We run photovoltaic plants in desert country, where sand on the glass costs output and washing water has to be trucked in.
We need a dry cleaning robot that spans one row of modules and runs along it by itself.

1. **Row.** One framed module, 2278 x 1134 mm, lies across the row with its long side up the slope. Gaps are 20 mm. Frames are 30 mm deep (40 on some sites), with a 14 mm lip 1.5 mm above the glass. The tracker pivots 1.4 m above ground. Cleaning tilt is up to 35 degrees.
2. **Work.** Sweep all the glass, in both directions, without water, at 25 m/min along the row.
3. **Glass.** Only bristles may touch it.
4. **Energy.** 25.6 V system, to match our spares. Mean draw is 90 W and a charge lasts 4 hours. There is no mains at the rows; a run must be recovered in 8 hours of clear sun.
5. **Parking.** Rails 330 mm long continue both frame edges at each row end. The tracker supplier will cut or add what you need on them. Parked, the robot keeps its bristles off the glass and stays put in 40 m/s wind.
6. **Space.** At most 250 mm beyond either module edge, 400 mm above the frames and 250 mm below their top.
7. **Handling.** Two people lift it off or on anywhere in the row: 50 kg at most. It must not slide away down the slope while they set it down.
8. **Environment.** Blown sand, full sun, air to 50 °C. Drives and electronics to IP65.
9. **Faults.** A stop button at each end. If one end jams while the other drives, nothing may be damaged.
10. **Volume and cost.** 500 a year, at a production cost of 2,500 euros or less.

The designer's answer:

**Design decisions**

1. **Loads from slope, storm and jam.** I size for 42 kg. At 35 degrees that puts 338 N on the frames and 236 N down the slope. Wind at 40 m/s is 0.98 kPa. On a 1830 x 385 charging panel, with a coefficient of 1.2, it lifts about 830 N; I use 840. Along the row, some 0.65 m² of brush, beam and housings catches 640 N. If one end jams, the other pushes. The lower end is the heavier, and its tyres would slip only at about 0.84 x 190 N = 160 N. The controller therefore holds each travel motor to 8 N m, which is 134 N at the tyres. Over 2220 mm between wheel lines and 320 mm between guide rollers, that is 930 N on one roller, to which the slope can add 118 N at the upper end.

2. **One brush across the whole row.** A 500 mm brush on a cross carriage would have to travel 4.5 times as far as the robot, at 112 m/min. A full-width brush needs no second axis. It is 170 mm across, and its face of about 2280 covers the 2250 of glass. The core is 50 x 1.5 tube. With its bristles it weighs 3.8 kg and sags 1.6 mm. Its first bending frequency is about 14 Hz, against 5 Hz at 300 rpm.

3. **Wheels before and behind the brush.** Wheels in line with the brush would shorten it. At 160 mm fore and aft they clear it by 160 - 85 - 60 = 15 mm, so it also sweeps beside the frame lips. The 120 mm wheels dip 0.8 mm into a 20 mm gap.

4. **Long rollers hold the slope.** Flanged wheels would catch the module's edge only in the last few centimetres of lowering. Four rollers hang 192 mm down outside the frames, so the upper pair holds the robot well before the wheels land. The price is leverage. A 250 N push at a roller's end puts 250 x 201 / 452 mm³ = 111 MPa into its 6 mm bracket, whose 5052-H32 yields at 193.

5. **A drive at each end.** Travel needs up to 58 N: 29 from the brush at its rated torque (2.5 N m / 85 mm) and 29 of rolling drag, 5% of the 338 + 236 N on wheels and guide rollers. One driven end would drag the other's 29 N, a steady 201 N on the guide rollers. Each end therefore has a 60 W worm gearmotor: 4.2 N m at 75 rpm, which gives 70 N and 28 m/min. One chain drives both wheels of an end, which saves two motors. Two round shoes bend it so that it wraps 124 degrees of the motor's sprocket. Two distance sensors at the lower end measure skew, and the controller trims the motors.

6. **A bolted frame that survives racking.** One 80 x 60 x 2 tube sags 1.1 mm and sees about 31 MPa in the storm. Welding end plates to it would soften the T6 temper. Instead, two angle ribs at each end are bolted to the tube and run down the 6 mm end plate. The 930 N acts 225 mm below the beam's axis, which makes 209 N m. As it also acts 160 mm to one side, I estimate 280 on the nearer rib, or 316 with the slope's 118 N. Each rib's four M8 bolts hold 4 x 12 kN x 0.2 x 37 mm = 355 N m by friction.

7. **Brush height and drive.** New bristles reach 7 mm below the frame tops. Jack screws move both bearings 17 down, for wear, and 3 up. The 100 W motor rides on the lower slide, so the belt's tension doesn't change. It gives 2.5 N m, 5 at peak. The belt is good for 4.5, so the controller holds the motor to 4.

8. **Latches and hooks for the storm.** Worm gears alone won't hold a parked robot: its tyres grip with 284 N against 640. At each end an actuator pushes a 10 mm bolt into a rail notch, 320 N each. Two hooks reach under the frames. I estimate 530 N on each, with overturning: 530 x 116 / 640 mm³ = 96 MPa, half of yield. They run 13 mm below the frames, and keels under the rails close that to 2. A second pair of holes suits 40 mm frames.

9. **Charging on the move.** A contact dock at every row would need wiring and clean contacts. The robot carries a 120 W panel instead. The charger holds it to 4 A at 17 V, or 68 W with cool cells, which it can give from 57% sun upwards. The battery is 25.6 V, 20 Ah. One of 15 Ah would be 1 kg lighter, but last only 384 Wh / 90 W = 4.3 h when new, with little left for ageing. It sits on the beam's lower half with its isolator down the slope, 1.0 m above ground at full tilt; on the upper half that would be 2.1 m up.

10. **Cost shapes the covers.** An injection mould for a cover 452 mm wide is hard to pay back over 1,000 covers a year. Both covers are vacuum-formed in ASA on one tool and differ only in routed holes. The screw holes are 8.5 mm round 6.5 mm spigots, so the plastic can grow.

**Dust and cables**

- Each cover squeezes a foam seal from 5 to 3.2 mm. Membrane vents level the pressure.
- Axles have lip seals and flingers; the brush shaft has a V-ring.
- The controller sits in the upper housing. Three cables run through the beam to the lower one.
- Split glands and large grommets pass fitted plugs.

**Making, at 500 robots a year**

- Beam, brush core, roller tubes: stock tube, sawn and drilled or faced.
- Ribs: stock angle, sawn and drilled; the right one also has a milled slot.
- End plates, slides, motor plates: laser-cut; the end plates are then drilled, bored, reamed, tapped and grooved. Brackets, hooks, tray, sensor arms: laser-cut and bent. No press tools.
- Axles, stubs, pins, latch parts, axle housings: turned.
- Wheel hubs: sliced from a spoked extrusion, with polyurethane tyres moulded on.
- Roller caps: injection-moulded, since 4,000 a year carry a small tool. Roller sleeves: EPDM, vulcanised on.
- Bought: gearmotors, actuators, chains, sprockets, belt, pulleys, bearings, bristle strips, panel, battery, sensors, switches, seals.

**Assembly**

1. Fit rivet nuts and grommets to the beam; pin and bolt on the ribs.
2. Bolt on the end plates, brush slides, jacks and latches.
3. Fit sensors and glands.
4. Build rollers and axles on the bench; bolt each pair on with its bracket, then add the wheels.
5. Lay in the brush, push its stubs home and bolt them.
6. Fit motors, belt and chains; tension them.
7. Fit board, battery, cables and panel.
8. Fit hooks and covers.

**Service**

- Brush: undo two cross bolts, slide the idle stub into the core and, with the robot off the row and its hooks off, take the brush out from below.
- Chain: raise the motor in its slots.
- Removal: take off the hooks from below; two people lift by the beam. At full tilt its upper end is 2.3 m up: they need railed work platforms that bring it below their shoulders.

**Check against the brief**

1. Row: met. The guide rollers stand 2288 mm apart for the 2278 module, and the hooks suit both frame depths.
2. Work: 28 m/min against 25, met at rated speed. Both directions: met, as the motors reverse and a row-end sensor looks ahead each way. The brush passes the upper edge of the glass by only about 11 mm; sweeping there is to be tested.
3. Glass: to be tested. The tyres overhang it 1.5 mm above, so their squeeze must stay below that.
4. Energy: 0.8 x 512 Wh / 90 W = 4.6 h when aged. The 90 W is an estimate to be tested, as the brush alone takes 79 W at its rated torque. With 27 for travel that makes 106 before losses, which is too much, so the jack screws must set the brush for less torque. How much less is to be worked out with the gearboxes' losses, and its sweeping tested there. Recharging takes 360 / 68 = 5.3 h, about 6 with losses. In 50 °C air, cells at 80 °C lose nearly a fifth of their voltage, which makes it about 7.4: too close to 8 to count as shown. The panel's hot voltage must be measured, and the charger's 4 A limit raised if need be.
5. Parking: bristles stop at least 33 mm clear of the last module. Latches, hooks, beam and panel brackets stay below 0.6 of yield by hand calculation; the storm load is to be tested.
6. Space: 207 of 250 beyond, 336 of 400 above and 196 of 250 below, met.
7. Handling: about 42 kg by estimate; to be weighed. Lifting it clear of the row and down from the work platforms is to be tried. The upper rollers, which reach 192 mm below the frame tops, stop it from sliding while it is set down: met.
8. Blown sand, full sun, IP65 and 50 °C: to be tested. The heat in the closed housings and the battery's charging limit must first be worked out for 50 °C air.
9. Faults: missed at the upper end. Both stop buttons are fitted, but at full tilt the upper one is 2.2 m above ground. That end needs a stop within reach from the ground. Its place, guard and cable have still to be worked out, and the model doesn't have it. Need 6 keeps it at least 1.40 + 0.65 - 0.20 = 1.85 m up, so the reach is to be tried with short people. The end plate beside the ribs is the weakest point under 930 + 118 = 1048 N, and must be tested.
10. Cost: not costed. Parts and labour must be added up against the 2,500 euros before release. Formed covers, stock sections and one travel motor per end serve it.

**Trade-offs**

- Parked, the charging panel shades 70 mm of the last module when the sun is square to it. It stands 335 mm above the frames, so a sun 45 degrees toward the row's end makes that 405. This stays open: the buyer must be asked whether the plant can bear the lost output and the heating of shaded cells, or can have longer rails.
- The charger leaves part of the midday sun unused.

design.py (build123d, millimetres) builds the pieces and their assembly, and ends with product, the parts list, where each made piece names the folder of its shop programs. Its other words: bodies: what moves as one, the first standing still; joins: how the copies of a body hold; joints: a tree, each at 0 in the pose drawn; after: joints that move first; holds_by: the pair that keeps a setting, or hand, or load; lifts_off: kept on by its weight, or free to be pulled out; stops: copies that meet at the end of a range; loops: pins that close a linkage; couples: gears, screws, belts and cables; cables: drawn only; order: each copy with the way it comes from, and how far; show: about six seconds of the product at work; stands: false if it is held, hung or bolted down; mounted: what a wall, door or bench holds; yearly: how many are made in a year; spec: the ratings, loads, sizes and flows of such a product; drives: what moves each axis; tools: tool points with their payload. Part 1 of 4:

FILE: design.py
"""Dry cleaning robot that spans one row of solar modules and runs along their frames."""

import functools
import math

from build123d import *


# The robot's own frame: X along the row, Y up the slope, Z = 0 on the module frames.
# An end unit's frame: x across, y above the module frames, z outward from the end plate's inner face.

UP, DOWN = (Align.CENTER, Align.CENTER, Align.MIN), (Align.CENTER, Align.CENTER, Align.MAX)
sin, cos, tan = (lambda a: math.sin(math.radians(a))), (lambda a: math.cos(math.radians(a))), (lambda a: math.tan(math.radians(a)))

# ---- The row
TILT = 35
PIVOT_HEIGHT = 1400
MODULE_L, MODULE_W, MODULE_H, MODULE_GAP, MODULE_LIP, MODULE_GLASS = 2278, 1134, 30, 20, 14, 6
ROW_START = -575  # the first module's edge
ROW_END = ROW_START + 2 * MODULE_W + MODULE_GAP
PARKING = 330  # rails without glass at both ends, on which the brush runs clear of the last module
BUFFER_T, BUFFER_PAD, BUFFER_BOLTS = 16, 40, (-20, -80)  # under the end of each of the four rails

# ---- Beam
SPAN = 2496  # between the end plates
BEAM_W, BEAM_H, BEAM_WALL, BEAM_Z = 80, 60, 2, 210
CABLE_EXIT, EXIT_HOLE, LEAD_HOLE, LEAD_Y = 1095, 40, 30, -465  # every plug passes the grommets
RIVET_HOLE, RIVET_HEAD = 9, 1.5  # rivet nuts M6
DRAIN_AT, DRAIN_HOLE = 10, 6  # under both ends
# An angle on each side of the beam runs down the end plate as a rib; it lies flat on the tube, whatever that measures
RIB_DEEP, RIB_FLANGE, RIB_T, RIB_MITRE = 100, 30, 4, 54  # for 930 N on one guide roller when the robot racks
RIB_X, RIB_TOP, RIB_L = BEAM_W / 2, BEAM_Z + BEAM_H / 2, BEAM_H + RIB_DEEP * tan(RIB_MITRE)
# Racking puts 280 N m on one rib: four bolts at 12 kN hold 355 N m by friction, and two spring pins place the rib and bear 315 N m by themselves
RIB_BOLT_HOLE, RIB_BOLTS = 9, [(back, BEAM_Z + y) for back in (20, 86) for y in (-17, 17)]  # from the beam's end, and height
RIB_PIN_D, RIB_PIN_L, RIB_PINS = 8, 12, [(back, BEAM_Z) for back in (14, 86)]
RIB_ROW, RIB_SCREWS, RIB_DOWELS = 59, (60, 110, 160, 210), (85, 185)  # x, and each y; only the right rib is dowelled
DOWEL_D, DOWEL_SLOT = 5, 7  # the upper dowel places the plate; the lower one clocks it in a slot of this length, which takes up the scatter of their distance
RIB_SLOT_AT, RIB_DOWEL_AT = [(RIB_ROW - RIB_X, RIB_TOP - y) for y in RIB_DOWELS]  # on the rib's flange

# ---- End housings
PLATE_T, PLATE_INSET, SEAL_W, SEAL_T = 6, 6, 6, 4.4
COVER_HALF, COVER_BOTTOM, COVER_SHOULDER, COVER_NECK, COVER_TOP, COVER_SLANT = 226, -38, 104, 186, 336, 20
COVER_RIM, COVER_SEAT, COVER_BEVEL, COVER_INSIDE = -26, 9.2, 60, 86  # along z; the seat is the underside of the step behind the rim band
COVER_DRAFT, COVER_STEP, BEVEL_DROP, COVER_EDGE = 3, 10, 9, 6
BAND_CORNERS, WALL_CORNERS, STEP_EDGES = (18, 12), (12, 22), (5.4, 1.5)  # radii, round and hollow
COVER_WALL, COVER_HOLE, COVER_WASHER = 2.4, 8.5, 2.6  # the holes leave room for the plastic to grow; the washer is 3 when free
# The cover lies on each post's wide head, and the screw bottoms on the head's spigot: the plastic bears only the washer's rubber, 2 MPa
HEAD_FLATS, HEAD_SEAT, HEAD_H, HEAD_NECK, HEAD_SPIGOT, HEAD_PROUD = 13, 3, 10, 8, 6.5, COVER_WALL + COVER_WASHER
COVER_POST_L = COVER_INSIDE - HEAD_H - PLATE_T
ROLLER_NOTCH, NOTCH_Z = 207, 0.5  # the lower lip is cut back for rollers and hook
COVER_SCREWS = [(s * x, y) for x, y in ((84, 297), (126, 180), (186, -8)) for s in (-1, 1)] + [(0, -8)]  # close to the walls, which press the step on its seal
VENT_X, VENT_Z, VENT_HOLE = 55, 50, 6.2  # two in the top wall
STOP_Y, START_Y, BUTTON_Z, STOP_HOLE, START_HOLE = 56, 14, 44, 22.3, 16.2  # in the side wall
STOP_BACK, START_BACK, BUTTON_SOCKET, BUTTON_PLUG = -47, -30, 7, 30  # a keyed M8 connector at each button's back
COIL_D, COIL_PITCH, COIL_TURNS, COIL_LIFT = 21, 4, 8, 15  # the buttons' coiled leads stretch by 300, and draw themselves clear of the chain
ENTRY_AT, ENTRY_D, BUNDLE_R = (78, 264), 40, 9  # a split gland, whose hole passes every plug
SENSOR_Y, SENSOR_GLAND = -12, 16
SENSORS = [(-88, SENSOR_Y), (88, SENSOR_Y)]  # skew sensors in the lower plate, glands for the row-end sensors in the upper
ANTENNA_AT = (26, 308)
GASKET_FREE, GASKET_T = 1, 0.8  # under each vent, button, entry and the antenna; drawn free, and squeezed by the nut
SPLITTER_AT, SPLITTER_POLES, SPLITTER_HOLES = (84, 100), 12, 76
HOOK_W, HOOK_T, HOOK_TOP, HOOK_GAP, HOOK_REACH = 60, 8, 2.5, 13, 135  # for 530 N each, of lift and overturning in a storm
HOOK_BEVEL, HOOK_BEVEL_FROM = (4, 30), 50  # the bevel's depth and angle
HOOK_SCREWS, HOOK_HOLE = [(-17, -17), (17, -17)], 6.4
HOOK_HOLES = [(x, y + drop) for drop in (0, 10) for x, y in HOOK_SCREWS]  # for frames 30 to 35 deep, and 40 to 45
KEEL_GAP, KEEL_L, KEEL_RAMP = 2, 100, 50  # where the robot parks, a keel under each rail comes this near to the hook
CLINCH_HOLE, CLINCH_SHANK, CLINCH_DEEP = 8.7, 2.2, 7.8  # blind self-clinching nuts M6
BEND = 1.5  # inner radius of a bend, in thicknesses

# ---- Parking latches: at each end a bolt enters a notch in the rail, for 320 N of wind along the row
LATCH_X, LATCH_Y, LATCH_D, LATCH_L, LATCH_TIP, LATCH_STROKE = 51, -10, 10, 84, -98, 30
LATCH_CONE, LATCH_TAP = 4, 12
# The notch is as wide as a gap between modules and open at the top, so the bolt takes no lift. It lets the bolt in from 2 short of the buffers to 8 into them
LATCH_NOTCH, PAD_SQUEEZE = (MODULE_GAP, 18), 3
BARREL_D, BARREL_BORE, BARREL_FLANGE, BARREL_FLANGE_T, BARREL_PCD, BARREL_TAP = 18, 10.1, 38, 12, 27, 13
BARREL_END = LATCH_TIP + LATCH_CONE + 3  # the wiper's lip stays on the full diameter of the drawn-in bolt
WIPER_D, WIPER_W = 14, 3
ACTUATOR_D, ACTUATOR_L, ACTUATOR_NOSE, ACTUATOR_LEAD = 16, 70, 14, 66
BARREL_HOLES = [(x * BARREL_PCD / math.sqrt(8), y * BARREL_PCD / math.sqrt(8)) for x in (-1, 1) for y in (-1, 1)]

# ---- Running wheels
WHEEL_X, WHEEL_D, WHEEL_W, WHEEL_Z = 160, 120, 80, -98
AXLE_Y = WHEEL_D / 2
HUB_D, HUB_RIM, HUB_BOSS, HUB_SPOKE, HUB_SPOKES, HUB_SEAT, HUB_RECESS = 110, 2, 26, 2, 6, 40, 20
TREAD_GROOVES, TREAD_W, TREAD_DEEP = 24, 4, 2
HUB_BEAD, HUB_LAND = 1, 8  # a bead under each block of the tread keys the tyre; the beads stop short of both ends, so that it can't walk off
SHAFT_D, KEY_W, KEY_SHAFT, KEY_HUB = 12, 4, 2.5, 1.8  # DIN 6885 keyways
HUB_KEY_L, DRIVE_KEY_L, DRIVE_KEY_Z = 20, 10, 20.5
SLIP = 0.02  # what a shaft is under its hub's bore
AXLE_D, AXLE_BODY, AXLE_TAP = 15, 18, 14
AXLE_BEARING = (15, 35, 11, 21.4)  # 6202: bore, outside, width, inner ring
AXLE_BEARINGS_Z = (-83.4, -9)
AXLE_CLIP_Z, AXLE_CLIP_GROOVE = -85.3, (37, 1.6)  # DIN 472, 35 x 1.5, with 0.3 of end play
HOUSING_END, HOUSING_D, HOUSING_LIP, HOUSING_SPIGOT, HOUSING_FLANGE, FLANGE_T, HOUSING_PCD = -95, 43, 30, 42, 68, 8, 56
FLINGER_D, FLINGER_T = 46, 1.5
AXLE_SEAT, HOUSING_BORE = AXLE_D + 0.01, AXLE_BEARING[1] + 0.04  # k6; the outer rings slide in, with retaining compound, between shoulder and circlip
SPIGOT_RING, SPIGOT_GROOVE = (38, 2), (38.8, 1.8, 2.7)  # O-ring; its groove's root, start and width
BORE_LEAD_IN, BRACKET_BORE = (1.2, 30), 43.5  # depth and angle; both mouths are wider than the O-ring
HOUSING_HOLES = [(x * HOUSING_PCD / math.sqrt(8), y * HOUSING_PCD / math.sqrt(8)) for x in (-1, 1) for y in (-1, 1)]

# ---- Guide rollers
ROLLER_D, ROLLER_TOP, ROLLER_BOTTOM, ROLLER_Z = 100, -4, -192, -54
TUBE_D, TUBE_WALL, TUBE_LAND = 94, 2, 1.5  # the sleeve is vulcanised on, and its mould closes on a bare land at each end
CAP_WALL, CAP_DEEP, CAP_RIBS, CAP_TIGHT, CAP_FILLET = 2.5, 13, 6, 0.1, 0.7
ROLLER_BEARING = (17, 35, 10, 22.8)  # 6003
PIN_BODY, PIN_TAIL, PIN_TAP, PIN_GROOVE = 20, 4, 17, (16.2, 1.1)  # DIN 471, 17 x 1
PIN_CLIP_Z = ROLLER_BOTTOM - 0.3  # end play for the lengths of tube and caps
GUIDE_T, GUIDE_W, GUIDE_CORNER, GUIDE_Y, GUIDE_REACH, GUIDE_SLOT = 6, 84, 24, 6, 84, 12  # for 250 N at the roller's end
ROLLER_L = ROLLER_TOP - ROLLER_BOTTOM
TUBE_L = ROLLER_L - 2 * CAP_WALL
TRAVEL = (ROW_START - PARKING + WHEEL_X + ROLLER_D / 2, ROW_END + PARKING - WHEEL_X - ROLLER_D / 2)  # until the leading rollers meet the buffers

# ---- Row-end sensors
LOOK_AHEAD, STAND_OFF = 100, 40  # before the wheels, and off the frame's side; steps, skew and the rollers' setting make that 32 to 66
SENSOR_NOSE, SENSOR_TAIL = -26, 24
ARM_T, ARM_W, ARM_X, ARM_SCREWS = 3, 24, 217.5, [(203, -6), (203, 6)]
ARM_REACH = ROLLER_D / 2 - ROLLER_Z + SENSOR_NOSE - STAND_OFF

# ---- Travel drive: 05B-1 chain round three sprockets
CHAIN_PITCH, CHAIN_LINKS, CHAIN_ROLLER, CHAIN_H, SPROCKET_TEETH, SPROCKET_T = 8, 126, 5, 7.1, 21, 2.8
SPROCKET_Z, DRIVE_END = 14, 27
SPROCKET_R = CHAIN_PITCH / 2 / math.sin(math.pi / SPROCKET_TEETH)
SHOE_D, SHOE_H, SHOE_HOLE, SHOE_WASHER = 30, 17, 6.4, (18, 1.6)
SHOE_R = math.hypot((SHOE_D + CHAIN_H) / 2 + 0.05, CHAIN_PITCH / 2)  # to the chain's pins
LOW_SLOPE, HIGH_SLOPE = 46, 62  # a shoe bends each slanted run, so that the chain wraps 124 degrees of the motor's sprocket
KINK, KINK_R = HIGH_SLOPE - LOW_SLOPE, SPROCKET_R + SHOE_R
CHAIN_SIDE = (CHAIN_LINKS - SPROCKET_TEETH * (1 + KINK / 180)) * CHAIN_PITCH / 2 - WHEEL_X - SHOE_R * math.radians(KINK)
LOW_RUN = (WHEEL_X - KINK_R * (sin(HIGH_SLOPE) - sin(LOW_SLOPE)) - CHAIN_SIDE * cos(HIGH_SLOPE)) / (cos(LOW_SLOPE) - cos(HIGH_SLOPE))
HIGH_RUN = CHAIN_SIDE - LOW_RUN
SHOE_X, SHOE_Y = WHEEL_X - LOW_RUN * cos(LOW_SLOPE) + KINK_R * sin(LOW_SLOPE), AXLE_Y + LOW_RUN * sin(LOW_SLOPE) + KINK_R * cos(LOW_SLOPE)
SHOES = [(SHOE_X, SHOE_Y), (-SHOE_X, SHOE_Y)]
MOTOR_Y = SHOE_Y + HIGH_RUN * sin(HIGH_SLOPE) - KINK_R * cos(HIGH_SLOPE)
MOTOR_PLATE_Z, MOTOR_PLATE_T, MOTOR_PILOT, MOTOR_BOLTS = 28, 3, 24, 40
MOTOR_SET = (-2, 14)  # raising the motor takes up 25 of chain, which is 2.5% of wear
MOTOR_POSTS = [(-40, 18), (40, 18), (0, -43)]
GEARBOX_W, GEARBOX_H, WORM_OFFSET, MOTOR_D, TRAVEL_MOTOR_L, BRUSH_MOTOR_L = 56, 44, 22, 52, 68, 96

# ---- Brush
BRUSH_D, BRUSH_Y, BRUSH_RIB, BRUSH_RIBS, BRUSH_STARTS, BRISTLE_TIPS = 170, 78, 77, 29, 3, 50
BRUSH_SET = (-17, 3)  # the tips stand 4 to 24 below the wheels' plane
CORE_D, CORE_WALL, CORE_L = 50, 1.5, 2334
CORE_PLUG_L, CORE_PLUG_FLANGE, CROSS_BOLT_AT, CROSS_HOLE, TAB_SCREW_AT, TAB_T = 36, 3, 12, 6.2, 26, 1.5
STUB_D, STUB_IN, STUB_LEAD_IN, IDLE_STUB_END = 15, 28, 1.5, -2
STUB_CLIP_Z, STUB_GROOVE = -26, (12, 1.35)  # DIN 6799, 12
UNIT_BOLTS, UNIT_FLANGE, UNIT_BOSS, UNIT_GRUB_Z = 53, 6.5, 38, 17  # KFL002
SLIDE_T, SLIDE_W, SLIDE_BELOW, SLIDE_HOLE = 4, 96, 41, 17
V_RING, SEAL_SHIM = (21, 5.5, 6.8), 1.2  # VS-14: outside, body and fitted length
JACK_L, JACK_H, JACK_DEEP, JACK_Y, JACK_HOLES, JACK_SCREW_L = 36, 10, 20, 34.5, 24, 35
SLOT_RING, SLOT_LOOP, SLOT_GROOVE = (72, 2.5), (72, 54, 10), (3.4, 2)  # O-ring round the slots; its groove's middle line, width and depth
SLOT_Y = BRUSH_Y + sum(BRUSH_SET) / 2
BELT_PITCH, BELT_TEETH, BELT_W, PULLEY_TEETH, PULLEY_Z, PULLEY_END = 5, 54, 15, 22, 11, 31  # HTD 5M, good for 260 N, which is 4.5 N m
BRUSH_PLATE_Z, SPACER_D, SPACER_BORE, STANDOFF_D, STANDOFF_L = 33, 16, 7.3, 7.1, 25  # the belt clears the gearbox screws' heads on either flange
BRUSH_POSTS = [(-40, 14), (40, 14), (40, -30)]  # about the motor's shaft: outside the belt's loop, and above the slide's O-ring at every height
BELT_SET, SLIDE_FORK = (-10, 3), 52  # with the motor 8 down the belt lifts over a flange, and it passes under the motor's pulley in the slide's fork
SPACER_L = BRUSH_PLATE_Z - PLATE_T - SLIDE_T
BELT_CENTRES = (BELT_TEETH - PULLEY_TEETH) * BELT_PITCH / 2
CORE_END = CORE_L / 2 - SPAN / 2  # along an end unit's z

# ---- Charging panel and battery
PANEL_L, PANEL_W, PANEL_H, PANEL_TOP, PANEL_Y = 1830, 385, 30, 335, -120
CELL_COLUMNS, CELL_ROWS, CELL_GAP, CELL_CORNER, PANEL_LIP = 2, 15, 4, 6, 9
FLUTE_Z, FLUTE_W, FLUTE_DEEP = 13, 8, 0.8  # a shallow flute runs round the frame's side
BRACKETS, BRACKET_PITCH, BRACKET_W, BRACKET_T, BRACKET_BASE, BRACKET_WING = 4, 596, 44, 5, 100, 191
BRACKET_BOLT, PANEL_BOLT = 20, 179
WING_ROOT, WING_TIP = 70, 18  # from here out each wing tapers, as its bending moment does, to this width
BRACKET_Z = BEAM_Z + BEAM_H / 2 + RIVET_HEAD
BRACKET_H = PANEL_TOP - PANEL_H - BRACKET_Z
BRACKET_YS = [PANEL_Y + (k - (BRACKETS - 1) / 2) * BRACKET_PITCH for k in range(BRACKETS)]
JUNCTION_Y = -910
BATTERY_L, BATTERY_W, BATTERY_X, BATTERY_Y = 410, 76, -91, -740  # on the lower half, where the isolator is within reach
ANGLE_T, ANGLE_H, ANGLE_FOOT, ANGLE_LEG, ANGLE_BOLT, ANGLE_HOLES, ANGLE_SCREW = 3, 44, 36, 50, 24, 24, 36
ANGLE_X = -BEAM_W / 2 - RIVET_HEAD
BATTERY_GLAND_X, BATTERY_PLUGS = -112, {"battery": -22, "panel": 0, "inlet": 22}  # the panel's lead passes the isolator's second pole

# ---- Controller
BOARD_L, BOARD_W, BOARD_T, BOARD_CORNER, BOARD_Y, TRAY_Z, BOARD_LIFT = 200, 130, 1.6, 3, 95, 31, 10
BOARD_HOLES = [(x, y) for x in (-95, -25, 95) for y in (-60, 60)] + [(51.5, 60)]
TRAY_T, TRAY_L, TRAY_W, TRAY_FLANGE, TRAY_CLINCH = 1.5, 220, 138, 16, 4.2
TRAY_POSTS = [(x, y) for x in (-84, 84) for y in (-40, 40)]
BOARD_Z = TRAY_Z + BOARD_LIFT
# Right-angle sockets Amass XT60PW and XT30PW and Molex Micro-Fit 3.0 (43045): pitch, hole, rows from the board's edge, width beyond the pins, height
XT60, XT30, MICRO_FIT = (7.2, 2.7, [10.4], 8.4, 8.4), (5, 1.9, [13.15], 8.4, 5.2), (3, 1.02, [8.92, 11.92], 7.15, 7.4)
PEG_HOLE, PEG_ROW, PEG_INSET = 3, 4.6, 2.15  # Micro-Fit
# Each socket: x, the edge (1 upper, -1 lower), its series and the pins in a row
SOCKETS = {"battery": (80, 1, XT60, 2), "panel": (63, 1, XT30, 2), "signals": (-42, 1, MICRO_FIT, 7),
           "upper": (-70, 1, MICRO_FIT, 6), "lower": (-3, 1, MICRO_FIT, 6), "brush": (36, 1, MICRO_FIT, 6),
           "left": (-62, -1, MICRO_FIT, 2), "right": (62, -1, MICRO_FIT, 2), "stop": (-82, -1, MICRO_FIT, 1), "latch": (-12, -1, MICRO_FIT, 3)}
PLUG_OUT, AERIAL_AT = 14, (-2, -48)


def turned(*points):
    """A solid of revolution about z through the points (radius, z)."""
    with BuildPart() as solid:
        with BuildSketch(Plane.XZ):
            Polygon(*points, align=None)
        revolve(axis=Axis.Z)
    return solid.part


def keyway(z, length):
    """The room of a round-ended key in a 12 mm shaft, toward +x."""
    with BuildPart() as room:
        with BuildSketch(Plane((SHAFT_D / 2 - KEY_SHAFT, 0, z), x_dir=(0, 0, 1), z_dir=(1, 0, 0))):
            SlotOverall(length, KEY_W)
        extrude(amount=KEY_W)
    return room.part


def keyed_bore():
    """A hub's bore with its keyway toward +x."""
    with BuildSketch() as bore:
        Circle(SHAFT_D / 2)
        Rectangle(SHAFT_D / 2 + KEY_HUB, KEY_W, align=(Align.MIN, Align.CENTER))
    return bore.sketch


def bent(line, thickness, width):
    """A strip bent square at the shop's inner radius; the line follows its middle in the XZ plane."""
    p = [Vector(*corner) for corner in line]
    left = [Vector(a.Y - b.Y, b.X - a.X).normalized() * thickness / 2 for a, b in zip(p, p[1:])]
    shifts = [left[0], *[a + b for a, b in zip(left, left[1:])], left[-1]]
    with BuildPart() as strip:
        with BuildSketch(Plane.XZ) as section:
            Polygon(*[a - s for a, s in zip(p, shifts)], *[a + s for a, s in zip(p, shifts)][::-1], align=None)
            for k in range(1, len(p) - 1):
                inside = shifts[k] if left[k - 1].cross(left[k]).Z > 0 else -shifts[k]
                fillet(section.vertices().sort_by_distance(p[k] + inside)[0], BEND * thickness)
                fillet(section.vertices().sort_by_distance(p[k] - inside)[0], (BEND + 1) * thickness)
        extrude(amount=width / 2, both=True)
    return strip.part


# ================================================================ Frame

def beam_holes():
    """Each hole in the beam's wall: its use, its place, the way in and its diameter."""
    top, side, ends = BEAM_H / 2, BEAM_W / 2, (-1, 1)
    holes = [("rivet", (x, y, top), (0, 0, -1), RIVET_HOLE) for y in BRACKET_YS for x in (-BRACKET_BOLT, BRACKET_BOLT)]
    holes += [("rivet", (-side, BATTERY_Y + s * (BATTERY_L / 2 + ANGLE_BOLT), z * ANGLE_HOLES / 2), (1, 0, 0), RIVET_HOLE) for s in ends for z in ends]
    holes += [("exit", (0, s * CABLE_EXIT, top), (0, 0, -1), EXIT_HOLE) for s in ends]
    holes += [("drain", (0, s * (SPAN / 2 - DRAIN_AT), -top), (0, 0, 1), DRAIN_HOLE) for s in ends]
    for use, spots, d in (("bolt", RIB_BOLTS, RIB_BOLT_HOLE), ("pin", RIB_PINS, RIB_PIN_D)):
        holes += [(use, (x * side, s * (SPAN / 2 - back), z - BEAM_Z), (-x, 0, 0), d) for s in (1, -1) for x in (-s, s) for back, z in spots]
    return holes + [("lead", (-side, LEAD_Y, 0), (1, 0, 0), LEAD_HOLE)]


def make_beam():
    with BuildPart() as beam:
        with BuildSketch(Plane.XZ):
            RectangleRounded(BEAM_W, BEAM_H, BEAM_WALL + 1)
            RectangleRounded(BEAM_W - 2 * BEAM_WALL, BEAM_H - 2 * BEAM_WALL, 1, mode=Mode.SUBTRACT)
        extrude(amount=SPAN / 2, both=True)
        for _, at, way, d in beam_holes():
            with Locations(Plane(at, z_dir=way)):
                Cylinder(d / 2, 2 * BEAM_WALL + 2, mode=Mode.SUBTRACT)
    return beam.part


def rib_holes(hand):
    """Each hole of the right (1) or left (-1) rib: its place, the way in and its diameter."""
    holes = [((0, hand * (RIB_TOP - y), back), (1, 0, 0), d) for spots, d in ((RIB_BOLTS, RIB_BOLT_HOLE), (RIB_PINS, RIB_PIN_D)) for back, y in spots]
    holes += [((RIB_ROW - RIB_X, hand * (RIB_TOP - y), 0), (0, 0, 1), 6.6) for y in RIB_SCREWS]
    return holes + [((*RIB_DOWEL_AT, 0), (0, 0, 1), DOWEL_D)] if hand > 0 else holes


def beam_rib(hand):
    """The angle's corner runs along y from its top; the flange lies on z = 0, the web on x = 0."""
    with BuildPart() as rib:
        with BuildSketch(Plane.XZ):
            Polygon((0, 0), (RIB_FLANGE, 0), (RIB_FLANGE, RIB_T), (RIB_T, RIB_T), (RIB_T, RIB_DEEP), (0, RIB_DEEP), align=None)
        extrude(amount=RIB_L, dir=(0, hand, 0))
        split(bisect_by=Plane((0, hand * RIB_L, 0), z_dir=(0, hand * cos(RIB_MITRE), sin(RIB_MITRE))), keep=Keep.BOTTOM)
        for at, way, d in rib_holes(hand):
            with Locations(Plane(at, z_dir=way)):
                Cylinder(d / 2, RIB_T, align=UP, mode=Mode.SUBTRACT)
    return rib.part


def make_right_rib():
    with BuildPart() as rib:
        add(beam_rib(1))
        with BuildSketch():
            with Locations(RIB_SLOT_AT):
                SlotOverall(DOWEL_SLOT, DOWEL_D, rotation=90)
        extrude(amount=RIB_T, mode=Mode.SUBTRACT)
    return rib.part


def make_left_rib():
    return beam_rib(-1)


def housing_outline(inset, corner, hollow, drop=0):
    """The housing's outline, so far inside the cover's rim, with the radii of its corners and of the hollows at its shoulders."""
    slant = lambda y: COVER_NECK - (y - COVER_SHOULDER) * tan(COVER_SLANT) - inset / cos(COVER_SLANT)
    shoulder, top = COVER_SHOULDER - inset, COVER_TOP - inset - drop
    half = [(COVER_HALF - inset, COVER_BOTTOM + inset), (COVER_HALF - inset, shoulder), (slant(shoulder), shoulder), (slant(top), top)]
    with BuildSketch() as outline:
        Polygon(*half, *[(-x, y) for x, y in half[::-1]], align=None)
        corners = outline.vertices()
        hollows = [v for v in corners if abs(abs(v.X) - slant(shoulder)) < 0.01]
        fillet([v for v in corners if v not in hollows], corner)
        fillet([v for v in outline.vertices() if abs(abs(v.X) - slant(shoulder)) < 0.01], hollow)
    return outline.sketch


def cover_inset(z, step=COVER_STEP):
    """How far the cover's outside has drawn in from its rim at z."""
    return step + (z - COVER_RIM) * tan(COVER_DRAFT)


@functools.cache
def cover_body(wall, rim=COVER_RIM):
    """The cover as a solid, so far under its skin: a rim band, a step, drafted walls and a bevel along the top."""
    step, face = COVER_SEAT + COVER_WALL - wall, COVER_INSIDE + COVER_WALL - wall
    with BuildPart() as body:
        for inset, (corner, hollow), levels in ((0, BAND_CORNERS, (rim, step)), (COVER_STEP, WALL_CORNERS, (step, COVER_BEVEL - wall / 4, face))):
            for z in levels:
                with BuildSketch(Plane.XY.offset(z)):
                    add(housing_outline(cover_inset(z, inset) + wall, corner - wall, hollow + wall, (BEVEL_DROP - wall / 4) * (z == face)))
            loft(ruled=True)
        level = lambda k: body.faces().filter_by(Plane.XY).sort_by(Axis.Z)[k]
        fillet(level(2).edges(), COVER_EDGE - wall)
        fillet(level(1).outer_wire().edges(), STEP_EDGES[0] - wall)
        fillet(level(1).inner_wires()[0].edges(), STEP_EDGES[1] + wall)
    return body.part


def on_side(side, y):
    """A place on the cover's right (1) or left (-1) wall, with its own z pointing out."""
    return Location(Plane((side * (COVER_HALF - cover_inset(BUTTON_Z)), y, BUTTON_Z), x_dir=(0, 1, 0), z_dir=(side * cos(COVER_DRAFT), 0, sin(COVER_DRAFT))))


VENTS = [Pos(s * VENT_X, COVER_TOP - cover_inset(VENT_Z), VENT_Z) * Rot(COVER_DRAFT - 90, 0, 0) for s in (-1, 1)]


def wall_holes(upper):
    """The holes in the cover's walls: each place and diameter."""
    buttons = [(on_side(-1, STOP_Y), STOP_HOLE)] if upper else [(on_side(1, STOP_Y), STOP_HOLE), (on_side(1, START_Y), START_HOLE)]
    return buttons + [(vent, VENT_HOLE) for vent in VENTS]


@functools.cache
def cover_shell():
    """What both covers share."""
    with BuildPart() as shell:
        add(cover_body(0))
        add(cover_body(COVER_WALL, COVER_RIM - 5), mode=Mode.SUBTRACT)
        with Locations((0, COVER_BOTTOM, NOTCH_Z)):
            Box(2 * ROLLER_NOTCH, 20, 40, align=DOWN, mode=Mode.SUBTRACT)
        with Locations(*[(x, y, COVER_INSIDE) for x, y in COVER_SCREWS]):
            Cylinder(COVER_HOLE / 2, 10, mode=Mode.SUBTRACT)
    return shell.part


def end_cover(upper):
    with BuildPart() as cover:
        add(cover_shell())
        for place, d in wall_holes(upper):
            with Locations(place):
                Cylinder(d / 2, 10, mode=Mode.SUBTRACT)
    return cover.part


def make_end_cover():
    return end_cover(False)


def make_upper_end_cover():
    return end_cover(True)


def post_head_line():
    """The turned outside of a cover post's head; the cover's seat is z = 0."""
    neck, spigot, corner = HEAD_NECK / 2, HEAD_SPIGOT / 2, HEAD_FLATS / 2 + 1.5
    return [(neck, -HEAD_H), (neck, -HEAD_SEAT), (corner, -HEAD_SEAT), (corner, 0), (spigot, 0), (spigot, HEAD_PROUD - 0.8), (spigot - 0.3, HEAD_PROUD)]


def make_post_head():  # tapped M4 right through
    with BuildPart() as head:
        add(hexagon(HEAD_FLATS, -HEAD_H, HEAD_PROUD))
        add(turned((0, -HEAD_H), *post_head_line(), (0, HEAD_PROUD)), mode=Mode.INTERSECT)
        Hole(2)
    return head.part


def plate_outline(inset=0):
    inset += PLATE_INSET
    return housing_outline(inset, BAND_CORNERS[0] - inset, BAND_CORNERS[1] + inset)


def make_cover_seal():  # on the plate's outer face, where the cover's step squeezes it from 5 to 3.2; drawn partly squeezed
    with BuildPart() as seal:
        with BuildSketch():
            add(plate_outline())
            add(plate_outline(SEAL_W), mode=Mode.SUBTRACT)
        extrude(amount=SEAL_T)
    return seal.part


AXLE_CENTRES = [(-WHEEL_X, AXLE_Y), (WHEEL_X, AXLE_Y)]
RIB_HOLES = [(s * RIB_ROW, y) for s in (-1, 1) for y in RIB_SCREWS]
JACK_SCREWS = [(s * JACK_HOLES / 2, JACK_Y) for s in (-1, 1)]


def plate_holes(upper):
    """The end plate's round holes: how each is made, its diameter and its places."""
    latch = -LATCH_X if upper else LATCH_X
    holes = [("bored", HOUSING_SPIGOT, AXLE_CENTRES), ("drilled", 5.5, [(x + u, y + v) for x, y in AXLE_CENTRES for u, v in HOUSING_HOLES]),
             ("drilled", 6.6, RIB_HOLES), ("reamed", DOWEL_D, [(RIB_ROW, y) for y in RIB_DOWELS]), ("drilled", CLINCH_HOLE, HOOK_SCREWS),
             ("drilled", 12.5, [(latch, LATCH_Y)]), ("drilled", 5.5, [(latch + u, LATCH_Y + v) for u, v in BARREL_HOLES]),
             ("tapped", 5, [(x, MOTOR_Y + y) for x, y in MOTOR_POSTS]), ("tapped", 6, SHOES), ("cut", ENTRY_D + 0.3, [ENTRY_AT])]
    if upper:
        holes += [("tapped", SENSOR_GLAND, SENSORS), ("drilled", 6.4, [ANTENNA_AT])]
        fittings = [(x, BOARD_Y + y) for x, y in TRAY_POSTS] + [(s * x, SENSOR_Y + y) for s in (-1, 1) for x, y in ARM_SCREWS]
    else:
        holes += [("cut", 12.3, SENSORS)]
        fittings = [(SPLITTER_AT[0], SPLITTER_AT[1] + s * SPLITTER_HOLES / 2) for s in (-1, 1)]
    return holes + [("tapped", 4, COVER_SCREWS + JACK_SCREWS + fittings)]


PLATE_SLOTS = [(-UNIT_BOLTS / 2, 6.4), (0, V_RING[0] + 3), (UNIT_BOLTS / 2, 6.4)]  # x and width; the outer two guide and stop the brush slide


def slot_loop(grown=0):
    """The line of the O-ring between plate and slide, about the slots' middle."""
    wide, high, corner = SLOT_LOOP
    with BuildSketch() as loop:
        RectangleRounded(wide + 2 * grown, high + 2 * grown, corner + grown)
    return loop.sketch


def end_plate(upper):
    with BuildPart() as plate:
        with BuildSketch():
            add(plate_outline())
            for _, d, places in plate_holes(upper):
                with Locations(*places):
                    Circle(d / 2, mode=Mode.SUBTRACT)
            for x, width in PLATE_SLOTS:
                with Locations((x, SLOT_Y)):
                    SlotCenterToCenter(BRUSH_SET[1] - BRUSH_SET[0], width, rotation=90, mode=Mode.SUBTRACT)
        extrude(amount=PLATE_T)
        with BuildSketch(Plane((0, SLOT_Y, PLATE_T))):
            add(slot_loop(SLOT_GROOVE[0] / 2))
            add(slot_loop(-SLOT_GROOVE[0] / 2), mode=Mode.SUBTRACT)
        extrude(amount=-SLOT_GROOVE[1], mode=Mode.SUBTRACT)
        deep, angle = BORE_LEAD_IN
        with Locations(*AXLE_CENTRES):
            Cone(HOUSING_SPIGOT / 2 + deep * tan(angle), HOUSING_SPIGOT / 2, deep, align=UP, mode=Mode.SUBTRACT)
    return plate.part


def make_slide_ring():  # as it lies in its groove; the slide squeezes it by 20%
    with BuildPart() as ring:
        with BuildSketch(Plane.XZ):
            with Locations((SLOT_LOOP[0] / 2, 0)):
                Circle(SLOT_RING[1] / 2)
        sweep(path=slot_loop().wire())
    return ring.part


def make_upper_plate():
    return end_plate(True)


def make_lower_plate():
    return end_plate(False)


HOOK_LOW = -MODULE_H - HOOK_GAP - HOOK_T / 2
HOOK_LINE = [(-HOOK_T / 2, HOOK_TOP), (-HOOK_T / 2, HOOK_LOW), (-HOOK_REACH, HOOK_LOW)]


def hook_blank():
    """The hook as it leaves the brake."""
    with BuildPart() as blank:
        add(bent(HOOK_LINE, HOOK_T, HOOK_W))
        fillet(blank.edges().filter_by(Axis.Z).group_by(Axis.X)[0], 12)
    return blank.part


def make_hook():  # reaches under the module frame against wind; x is the end unit's z, z its y
    deep, angle = HOOK_BEVEL
    with BuildPart() as hook:
        add(hook_blank())
        with BuildSketch(Plane.YZ):
            with Locations(*HOOK_HOLES):
                Circle(HOOK_HOLE / 2)
        extrude(amount=-HOOK_T, mode=Mode.SUBTRACT)
        with BuildSketch(Plane.XY.offset(HOOK_LOW + HOOK_T / 2 - deep)):  # both edges ride under a frame that hangs low
            with Locations(*[(-HOOK_BEVEL_FROM - HOOK_REACH / 2, s * (HOOK_W / 2 + 1)) for s in (-1, 1)]):
                SlotCenterToCenter(HOOK_REACH, 2)
        extrude(amount=deep + 1, taper=angle - 90, mode=Mode.SUBTRACT)
    return hook.part


ARM_SENSOR = WHEEL_X + LOOK_AHEAD
ARM_LINE = [(ARM_SCREWS[0][0] - 8, -ARM_T / 2), (ARM_X, -ARM_T / 2), (ARM_X, -ARM_REACH - ARM_T / 2), (ARM_SENSOR + ARM_W / 2, -ARM_REACH - ARM_T / 2)]


def make_sensor_arm():  # reaches round a guide roller
    with BuildPart() as arm:
        add(bent(ARM_LINE, ARM_T, ARM_W))
        fillet(arm.edges().filter_by(Axis.Z).group_by(Axis.X)[-1], 8)
        with Locations(*ARM_SCREWS):
            Hole(2.25)
        with Locations((ARM_SENSOR, 0)):
            Hole(6.15)
    return arm.part


# ================================================================ Parking latches

LATCH_BACK = LATCH_TIP + LATCH_L


def make_latch_barrel():
    bore, stem, flange, seat = BARREL_BORE / 2, BARREL_D / 2, BARREL_FLANGE / 2, WIPER_D / 2
    with BuildPart() as barrel:
        add(turned((seat + 0.3, BARREL_END), (stem - 0.5, BARREL_END), (stem, BARREL_END + 0.5), (stem, -BARREL_FLANGE_T - 3), (stem + 1, -BARREL_FLANGE_T),
                   (flange, -BARREL_FLANGE_T), (flange, 0), (bore, 0), (bore, BARREL_END + WIPER_W), (seat, BARREL_END + WIPER_W), (seat, BARREL_END + 0.5)))
        Hole(6, BARREL_TAP)
        with Locations(*BARREL_HOLES):
            Hole(2.5)
    return barrel.part


def make_latch_bolt():
    r = LATCH_D / 2
    with BuildPart() as bolt:
        add(turned((0, LATCH_TIP), (r - 2, LATCH_TIP), (r, LATCH_TIP + LATCH_CONE), (r, LATCH_BACK - 0.5), (r - 0.5, LATCH_BACK), (0, LATCH_BACK)))
        with Locations((0, 0, LATCH_BACK)):
            Hole(2, LATCH_TAP)
    return bolt.part


def make_latch_actuator():  # its shoulder seats on the plate, and its nose is screwed into the barrel
    r, nose, top = ACTUATOR_D / 2, PLATE_T - ACTUATOR_NOSE, PLATE_T + ACTUATOR_L
    return turned((3.05, nose), (5.4, nose), (6, nose + 0.6), (6, PLATE_T), (r, PLATE_T), (r, top - 1), (r - 1, top), (0, top),
                  (0, LATCH_STROKE + 6), (4.05, LATCH_STROKE + 6), (4.05, 0), (3.05, 0))


def make_latch_rod():  # the actuator's moving part, drawn in
    return turned((0, LATCH_BACK - 8), (2, LATCH_BACK - 8), (2, LATCH_BACK), (3, LATCH_BACK), (3, LATCH_STROKE), (4, LATCH_STROKE), (4, LATCH_STROKE + 6), (0, LATCH_STROKE + 6))


def make_latch_wiper():  # 10 x 14 x 3; its lip is drawn free, 0.3 into the bolt
    r, out = LATCH_D / 2, WIPER_D / 2 + 0.04
    return turned((r - 0.3, 0), (out, 0), (out, WIPER_W), (r + 0.6, WIPER_W), (r + 0.6, 1.8), (r - 0.3, 0.6))


# ================================================================ Running wheels

def make_axle_housing():
    bore, lip, body, flange, spigot = HOUSING_BORE / 2, HOUSING_LIP / 2, HOUSING_D / 2, HOUSING_FLANGE / 2, HOUSING_SPIGOT / 2 - SLIP
    seat, groove = AXLE_BEARINGS_Z[1] + AXLE_BEARING[2], AXLE_CLIP_GROOVE[0] / 2
    with BuildPart() as housing:
        add(turned((bore + 0.5, HOUSING_END), (body - 0.5, HOUSING_END), (body, HOUSING_END + 0.5), (body, -GUIDE_T - FLANGE_T), (flange, -GUIDE_T - FLANGE_T),
                   (flange, -GUIDE_T), (spigot, -GUIDE_T), (spigot, PLATE_T - 0.5), (spigot - 0.5, PLATE_T), (lip, PLATE_T), (lip, seat), (bore, seat),
                   (bore, AXLE_CLIP_Z + AXLE_CLIP_GROOVE[1]), (groove, AXLE_CLIP_Z + AXLE_CLIP_GROOVE[1]), (groove, AXLE_CLIP_Z), (bore, AXLE_CLIP_Z),
                   (bore, HOUSING_END + 1.4)))
        root, start, width = SPIGOT_GROOVE
        add(turned((root / 2, start), (flange, start), (flange, start + width), (root / 2, start + width)), mode=Mode.SUBTRACT)
        with Locations(*HOUSING_HOLES):
            Hole(2.5)
    return housing.part


AXLE_END = WHEEL_Z - HUB_SEAT + 0.5
HUB_KEY_Z = WHEEL_Z - HUB_SEAT / 2


def make_axle():  # bearing seats 15 k6
    end, seat, body = (SHAFT_D - SLIP) / 2, AXLE_SEAT / 2, AXLE_BODY / 2
    shoulder, first, second = WHEEL_Z + FLINGER_T, AXLE_BEARINGS_Z[0] + AXLE_BEARING[2], AXLE_BEARINGS_Z[1]
    with BuildPart() as axle:
        add(turned((0, AXLE_END), (end - 0.5, AXLE_END), (end, AXLE_END + 0.5), (end, shoulder), (seat - 0.4, shoulder), (seat, shoulder + 1.1), (seat, first),
                   (body, first), (body, second), (seat, second), (seat, SPROCKET_Z - 1.1), (seat - 0.4, SPROCKET_Z), (end, SPROCKET_Z),
                   (end, DRIVE_END - 0.5), (end - 0.5, DRIVE_END), (0, DRIVE_END)))
        add([keyway(HUB_KEY_Z, HUB_KEY_L), keyway(DRIVE_KEY_Z, DRIVE_KEY_L)], mode=Mode.SUBTRACT)
        with Locations((0, 0, AXLE_END)):
            Cylinder(2.5, AXLE_TAP, align=UP, mode=Mode.SUBTRACT)
    return axle.part


def make_flinger():
    with BuildPart() as flinger:
        Cylinder(FLINGER_D / 2, FLINGER_T, align=UP)
        Hole(SHAFT_D / 2 + 0.1)
    return flinger.part


def hub_section():
    with BuildSketch(mode=Mode.PRIVATE) as cells:
        Circle(HUB_D / 2 - HUB_RIM)
        Circle(HUB_BOSS / 2, mode=Mode.SUBTRACT)
        with PolarLocations(0, HUB_SPOKES):
            Rectangle(HUB_D, HUB_SPOKE, align=(Align.MIN, Align.CENTER), mode=Mode.SUBTRACT)
        fillet(cells.vertices(), 2)
    with BuildSketch() as section:
        Circle(HUB_D / 2)
        with PolarLocations(HUB_D / 2 - HUB_BEAD, TREAD_GROOVES):
            Circle(2 * HUB_BEAD)
        add(cells.sketch, mode=Mode.SUBTRACT)
    return section.sketch


def hub_body(section):
    """A length of the hub's profile, with the beads turned off at both ends."""
    with BuildPart() as body:
        extrude(section, amount=WHEEL_W, dir=(0, 0, -1))
        with Locations((0, 0, -HUB_LAND), (0, 0, -WHEEL_W)):
            add(make_ring(HUB_D, WHEEL_D, HUB_LAND), mode=Mode.SUBTRACT)
    return body.part


def make_wheel_hub():  # a spoked extrusion; its face toward the end plate is z = 0
    with BuildPart() as hub:
        add(hub_body(hub_section()))
        extrude(keyed_bore(), amount=WHEEL_W, dir=(0, 0, -1), mode=Mode.SUBTRACT)
        with Locations((0, 0, -HUB_SEAT)):
            Cylinder(HUB_RECESS / 2, WHEEL_W, align=DOWN, mode=Mode.SUBTRACT)
        with Locations((0, 0, -0.5)):
            Cone(SHAFT_D / 2, SHAFT_D / 2 + 0.5, 0.5, align=UP, mode=Mode.SUBTRACT)  # lead-in
    return hub.part


def wheel_outside():
    with BuildPart() as wheel:
        Cylinder(WHEEL_D / 2, WHEEL_W, align=DOWN)
        fillet(wheel.edges().filter_by(GeomType.CIRCLE), 3)
        with BuildSketch():
            with PolarLocations(WHEEL_D / 2 + TREAD_W / 2 - TREAD_DEEP, TREAD_GROOVES, 180 / TREAD_GROOVES):
                Circle(TREAD_W / 2)
        extrude(amount=-WHEEL_W, mode=Mode.SUBTRACT)
    return wheel.part


def make_tyre():  # polyurethane, moulded onto the primed hub
    with BuildPart() as tyre:
        add(wheel_outside())
        add(hub_body(Face(hub_section().face().outer_wire())), mode=Mode.SUBTRACT)
    return tyre.part


# ================================================================ Guide rollers

GUIDE_LINE = [(-GUIDE_T / 2, AXLE_Y + HOUSING_FLANGE / 2), (-GUIDE_T / 2, GUIDE_Y + GUIDE_T / 2), (-GUIDE_REACH, GUIDE_Y + GUIDE_T / 2)]


def make_guide_bracket():  # x is the end unit's z, z its y
    with BuildPart() as bracket:
        add(bent(GUIDE_LINE, GUIDE_T, GUIDE_W))
        fillet(bracket.edges().filter_by(Axis.X).group_by(Axis.Z)[-1], GUIDE_CORNER)
        fillet(bracket.edges().filter_by(Axis.Z).group_by(Axis.X)[0], GUIDE_CORNER)
        with BuildSketch(Plane.YZ):
            with Locations((0, AXLE_Y)):
                Circle(BRACKET_BORE / 2)
                with Locations(*HOUSING_HOLES):
                    Circle(2.75)
        extrude(amount=-GUIDE_T, mode=Mode.SUBTRACT)
        with BuildSketch(Plane.XY.offset(GUIDE_Y)):  # the side play is set in this slot
            with Locations((ROLLER_Z - GUIDE_SLOT / 2 + 2, 0)):
                SlotCenterToCenter(GUIDE_SLOT, 8.6)
        extrude(amount=GUIDE_T, mode=Mode.SUBTRACT)
    return bracket.part


PIN_TOP = GUIDE_Y - 0.5


def make_roller_pin():
    seat, body, groove, width = ROLLER_BEARING[0] / 2 + 0.005, PIN_BODY / 2, PIN_GROOVE[0] / 2, ROLLER_BEARING[2]
    tail = ROLLER_BOTTOM - PIN_TAIL
    with BuildPart() as pin:
        add(turned((0, tail), (seat - 0.5, tail), (seat, tail + 0.5), (seat, PIN_CLIP_Z - PIN_GROOVE[1]), (groove, PIN_CLIP_Z - PIN_GROOVE[1]),
                   (groove, PIN_CLIP_Z), (seat, PIN_CLIP_Z), (seat, ROLLER_BOTTOM + width), (body, ROLLER_BOTTOM + width), (body, ROLLER_TOP - width),
                   (seat, ROLLER_TOP - width), (seat, PIN_TOP - 0.5), (seat - 0.5, PIN_TOP), (0, PIN_TOP)))
        with Locations((0, 0, PIN_TOP)):
            Hole(4, PIN_TAP)
    return pin.part


def make_roller_collar():  # shields the upper bearing
    bore, high = ROLLER_BEARING[0] / 2 + 0.05, GUIDE_Y - ROLLER_TOP
    return turned((bore, 0), (11, 0), (11, 1), (19, 1), (19, high - 0.5), (18.5, high), (bore, high))


def make_roller_tube():
    bore = TUBE_D / 2 - TUBE_WALL
    return turned((bore + 0.5, 0), (TUBE_D / 2, 0), (TUBE_D / 2, TUBE_L), (bore + 0.5, TUBE_L), (bore, TUBE_L - 0.5), (bore, 0.5))


CAP_SEAT, CAP_RIM = ROLLER_BEARING[1] - 0.08, TUBE_D - 2 * TUBE_WALL + CAP_TIGHT  # turned press fits; collar and circlip trap bearings and caps


def make_roller_cap():  # its outer face is z = 0
    seat, width, rim = CAP_SEAT / 2, ROLLER_BEARING[2], CAP_RIM / 2
    hub = width + CAP_WALL
    with BuildPart() as cap:
        add(turned((seat + 0.4, 0), (TUBE_D / 2, 0), (TUBE_D / 2, CAP_WALL), (rim, CAP_WALL), (rim, CAP_WALL + 3), (rim - 0.15, CAP_DEEP), (rim - CAP_WALL + 0.2, CAP_DEEP),
                   (rim - CAP_WALL, CAP_WALL), (seat + CAP_WALL + 0.3, CAP_WALL), (seat + CAP_WALL + 0.1, hub), (seat - 2, hub), (seat - 2, width), (seat, width), (seat, 0.4)))
        with BuildPart(mode=Mode.PRIVATE) as rib:
            with BuildSketch(Plane.YZ.offset(seat + 1.5)):
                Polygon((-0.9, 1), (0.9, 1), (0.75, width + 1), (-0.75, width + 1), align=None)
            extrude(amount=rim - seat - 3)
        with PolarLocations(0, CAP_RIBS):
            add(rib.part)
        floors = [face for face in cap.faces().filter_by(Plane.XY) if abs(face.center().Z - CAP_WALL) < 0.01 and len(face.edges()) > 2]
        fillet([edge for face in floors for edge in face.edges()], CAP_FILLET)
    return cap.part


def make_roller_sleeve():  # the tube's end is z = 0
    with BuildPart() as sleeve:
        with Locations((0, 0, TUBE_LAND)):
            Cylinder(ROLLER_D / 2, TUBE_L - 2 * TUBE_LAND, align=UP)
        fillet(sleeve.edges().filter_by(GeomType.CIRCLE), 1)
        Hole(TUBE_D / 2)
    return sleeve.part


# ================================================================ Drives

def motor_plate(outline, posts, down, up):
    with BuildPart() as plate:
        with BuildSketch() as flat:
            Polygon(*outline, align=None)
            fillet(flat.vertices(), 5)
            Circle(MOTOR_PILOT / 2 + 0.25, mode=Mode.SUBTRACT)
            with GridLocations(MOTOR_BOLTS, MOTOR_BOLTS, 2, 2):
                Circle(2.75, mode=Mode.SUBTRACT)
            with Locations(*[(u, v - (down + up) / 2) for u, v in posts]):  # chain and belt are tensioned in these slots
                SlotCenterToCenter(up - down, 5.5, rotation=90, mode=Mode.SUBTRACT)
        extrude(amount=MOTOR_PLATE_T)
    return plate.part


def make_motor_plate():
    _, (x, y), (_, low) = MOTOR_POSTS
    half, up = GEARBOX_W / 2 + 1, MOTOR_SET[1]
    return motor_plate(both_sides((9, low - up - 8), (half, -half), (half, y - up - 10), (x + 8, y - up - 8), (x + 8, y + 11)), MOTOR_POSTS, *MOTOR_SET)


def make_brush_motor_plate():
    _, (x, y), (_, low) = BRUSH_POSTS
    half, (down, up) = GEARBOX_W / 2 + 1, BELT_SET
    edge, top, ear, foot = x + 8, y - down + 8, y - up - 8, low - up - 8
    return motor_plate([(-half, -half), (half - 12, -half), (half, foot), (edge, foot), (edge, top), (-edge, top), (-edge, ear), (-half, ear)], BRUSH_POSTS, down, up)


def make_chain_shoe():  # a round guide, which is turned to a fresh side when worn
    with BuildPart() as shoe:
        Cylinder(SHOE_D / 2, SHOE_H, align=UP)
        Hole(SHOE_HOLE / 2)
    return shoe.part


def make_motor_spacer():  # leads the brush motor's heat through the slide into the end plate
    with BuildPart() as spacer:
        Cylinder(SPACER_D / 2, SPACER_L, align=UP)
        Hole(SPACER_BORE / 2)
    return spacer.part

def motor_socket(length, side):
    """Where the lead is plugged into a motor, on its upper (1) or lower (-1) side."""
    return Vector(-GEARBOX_W / 2 - length + 16, -WORM_OFFSET + side * (MOTOR_D / 2 + 5), GEARBOX_H / 2)


def gearmotor(length, side):
    """Worm gearbox and brushless motor: the mounting face is z = 0, the output shaft points to -z."""
    with BuildPart() as unit:
        with BuildSketch():
            RectangleRounded(GEARBOX_W, GEARBOX_W, 7)
        extrude(amount=GEARBOX_H - 3)
        Cylinder(GEARBOX_W / 2 - 4, GEARBOX_H, align=UP)
        Cylinder(MOTOR_PILOT / 2, MOTOR_PLATE_T - 0.5, align=DOWN)
        with Locations(Plane((-GEARBOX_W / 2 - 4, -WORM_OFFSET, GEARBOX_H / 2), z_dir=(1, 0, 0))):
            Cylinder(14, GEARBOX_W + 6, align=UP)  # the worm's barrel
            Cylinder(MOTOR_D / 2, length, align=DOWN)
        chamfer(unit.faces().sort_by(Axis.X)[0].edges(), 3)
        with Locations(motor_socket(length, side) - Vector(0, side * 5, 0)):
            Box(16, 10, 12)  # keyed socket and plug
        Cylinder(SHAFT_D / 2 + 0.05, 2 * GEARBOX_H - 12, mode=Mode.SUBTRACT)
        with GridLocations(MOTOR_BOLTS, MOTOR_BOLTS, 2, 2):
            Cylinder(2.5, 10, align=UP, mode=Mode.SUBTRACT)
    return unit.part


def make_travel_motor():
    return gearmotor(TRAVEL_MOTOR_L, -1)


def make_brush_motor():
    return gearmotor(BRUSH_MOTOR_L, 1)


MOTOR_Z, BRUSH_MOTOR_Z = MOTOR_PLATE_Z + MOTOR_PLATE_T, BRUSH_PLATE_Z + MOTOR_PLATE_T


def motor_shaft(tip, face):
    end, r = tip - face, SHAFT_D / 2
    with BuildPart() as shaft:
        add(turned((0, end), (r - 0.5, end), (r, end + 0.5), (r, GEARBOX_H - 6.1), (0, GEARBOX_H - 6.1)))
        add(keyway(DRIVE_KEY_Z - face, DRIVE_KEY_L), mode=Mode.SUBTRACT)
    return shaft.part


def make_travel_motor_shaft():
    return motor_shaft(SPROCKET_Z, MOTOR_Z)


def make_brush_motor_shaft():
    return motor_shaft(PULLEY_Z, BRUSH_MOTOR_Z)


GRUB_L, KEY_TOP = 6, SHAFT_D / 2 - KEY_SHAFT + KEY_W
SPROCKET_HUB, SPROCKET_GRUB_Z = 28, 22.5


def make_sprocket():  # ISO 606 teeth; a gap and the keyway point along x
    seat, tips, half = 0.505 * CHAIN_ROLLER, SPROCKET_R + 2.2, SPROCKET_T / 2
    mid, flank = SPROCKET_Z + half, 62
    lip = (SPROCKET_R - seat * cos(flank), seat * sin(flank))
    with BuildSketch() as gap:
        with BuildLine():
            ThreePointArc(lip, (SPROCKET_R - seat, 0), (lip[0], -lip[1]))
            Polyline((lip[0], -lip[1]), (tips + 0.5, -4.2), (tips + 0.5, 4.2), lip)
        make_face()
    with BuildPart() as sprocket:
        add(turned((0, mid - half), (tips - 4, mid - half), (tips, mid - 0.6), (tips, mid + 0.6), (tips - 4, mid + half), (SPROCKET_HUB / 2, mid + half),
                   (SPROCKET_HUB / 2, DRIVE_END), (0, DRIVE_END)))
        with BuildSketch(Plane.XY.offset(SPROCKET_Z)):
            with PolarLocations(0, SPROCKET_TEETH):
                add(gap.sketch)
            add(keyed_bore())
        extrude(amount=DRIVE_END, mode=Mode.SUBTRACT)
        with Locations(Plane((SHAFT_D / 2, 0, SPROCKET_GRUB_Z), z_dir=(1, 0, 0))):
            Cylinder(2, SPROCKET_HUB / 2 - SHAFT_D / 2 + 0.1, align=UP, mode=Mode.SUBTRACT)
    return sprocket.part


# Each run of the chain, anticlockwise: its heading and length, and the centre and radius of what it then wraps (a shoe's is negative)
CHAIN_RUNS = [(0, 2 * WHEEL_X, AXLE_CENTRES[1], SPROCKET_R), (180 - LOW_SLOPE, LOW_RUN, SHOES[0], -SHOE_R), (180 - HIGH_SLOPE, HIGH_RUN, (0, MOTOR_Y), SPROCKET_R),
              (180 + HIGH_SLOPE, HIGH_RUN, SHOES[1], -SHOE_R), (180 + LOW_SLOPE, LOW_RUN, AXLE_CENTRES[0], SPROCKET_R)]


@functools.cache
def chain_path():
    """The chain's pins, from under the left sprocket, and the angle at which a pin lies on the left, the right and the motor's sprocket."""
    pins, phases, done = [], {}, 0
    for (way, run, centre, r), next_way in zip(CHAIN_RUNS, [heading for heading, *_ in CHAIN_RUNS[1:]] + [360]):
        done += run / CHAIN_PITCH
        while len(pins) < done - 1e-6:
            pins.append(Vector(*centre) + Vector((len(pins) - done) * CHAIN_PITCH, -r).rotate(Axis.Z, way))
        step = 360 / SPROCKET_TEETH if r > 0 else math.degrees(CHAIN_PITCH / r)
        done += (next_way - way) / step
        while len(pins) < done - 1e-6:
            phases[centre] = next_way - 90 + (len(pins) - done) * step
            pins.append(Vector(*centre) + Vector(r, 0).rotate(Axis.Z, phases[centre]))
    return pins, [phases[centre] for centre in (*AXLE_CENTRES, (0, MOTOR_Y))]


def make_chain():  # one link of each kind, set round the loop
    pins, _ = chain_path()
    places = [Location((p + q) / 2, (0, 0, math.degrees(math.atan2(q.Y - p.Y, q.X - p.X)))) for p, q in zip(pins, pins[1:] + pins[:1])]
    with BuildPart() as inner:
        with BuildSketch(Plane.XY.offset(1.5), Plane.XY.offset(-2.4)):
            SlotCenterToCenter(CHAIN_PITCH, CHAIN_H)
        extrude(amount=0.9)
        with GridLocations(CHAIN_PITCH, 0, 2, 1):
            Cylinder(CHAIN_ROLLER / 2 - 0.05, 3)
    with BuildPart() as outer:
        with BuildSketch(Plane.XY.offset(2.4), Plane.XY.offset(-3.2)):
            SlotCenterToCenter(CHAIN_PITCH, CHAIN_H)
        extrude(amount=0.8)
    return Part(Compound([solid.moved(place) for k, place in enumerate(places) for solid in (outer if k % 2 else inner).part.solids()]).wrapped)


PULLEY_R = PULLEY_TEETH * BELT_PITCH / (2 * math.pi)
PULLEY_MID = (PULLEY_Z + PULLEY_END) / 2
BELT_LAND, BELT_BACK = 0.57, 1.17  # inside and outside the pitch line


def make_pulley():
    with BuildPart() as pulley:
        with BuildSketch(Plane.XY.offset(PULLEY_Z)):
            Circle(PULLEY_R - BELT_LAND)
            with PolarLocations(PULLEY_R - BELT_LAND, PULLEY_TEETH):
                SlotOverall(4.4, 3.3, mode=Mode.SUBTRACT)
        extrude(amount=PULLEY_END - PULLEY_Z)
        with Locations((0, 0, PULLEY_Z), (0, 0, PULLEY_END - 1.5)):
            Cylinder(PULLEY_R + 2, 1.5, align=UP)
        extrude(keyed_bore(), amount=PULLEY_END, dir=(0, 0, 1), mode=Mode.SUBTRACT)
        with Locations(Plane((SHAFT_D / 2, 0, PULLEY_MID), z_dir=(1, 0, 0))):
            Cylinder(2, PULLEY_R, align=UP, mode=Mode.SUBTRACT)
    return pulley.part


def make_belt():  # the first pulley turns about the origin, the second lies along y
    def on_loop(s, out):
        half = BELT_TEETH * BELT_PITCH / 2
        far, s, r = s >= half, s % half, PULLEY_R + out
        turn = max(s - BELT_CENTRES, 0) / PULLEY_R
        x, y = r * math.cos(turn), min(s, BELT_CENTRES) + r * math.sin(turn)
        return (-x, BELT_CENTRES - y) if far else (x, y)

    tooth = [(-1.6, 0), (-1.3, 1.1), (-0.6, 1.9), (0.6, 1.9), (1.3, 1.1), (1.6, 0)]
    with BuildPart() as belt:
        with BuildSketch():
            with Locations((0, BELT_CENTRES / 2)):
                SlotCenterToCenter(BELT_CENTRES, 2 * (PULLEY_R + BELT_BACK), rotation=90)
            Polygon(*[on_loop((k + 0.5) * BELT_PITCH + u, -BELT_LAND - deep) for k in range(BELT_TEETH) for u, deep in tooth], align=None, mode=Mode.SUBTRACT)
        extrude(amount=BELT_W / 2, both=True)
    return belt.part


# ================================================================ Brush

def brush_slide(drive):  # the brush's axis is the origin
    top = BELT_CENTRES + BRUSH_POSTS[0][1] + 8 if drive else SLIDE_BELOW
    with BuildPart() as slide:
        with BuildSketch():
            with Locations((0, (top - SLIDE_BELOW) / 2)):
                RectangleRounded(SLIDE_W, top + SLIDE_BELOW, 8)
            Circle(SLIDE_HOLE / 2, mode=Mode.SUBTRACT)
            with GridLocations(UNIT_BOLTS, 0, 2, 1):
                Circle(CLINCH_HOLE / 2, mode=Mode.SUBTRACT)  # for the clinch nuts
            if drive:
                with Locations(*[(x, BELT_CENTRES + y) for x, y in BRUSH_POSTS]):
                    Circle(STANDOFF_D / 2, mode=Mode.SUBTRACT)  # for the clinch standoffs
                with Locations((0, top)):
                    SlotCenterToCenter(2 * (top - BELT_CENTRES - BELT_SET[0]), SLIDE_FORK, rotation=90, mode=Mode.SUBTRACT)
        extrude(amount=SLIDE_T)
    return slide.part


def make_drive_slide():
    return brush_slide(True)


def make_idle_slide():
    return brush_slide(False)
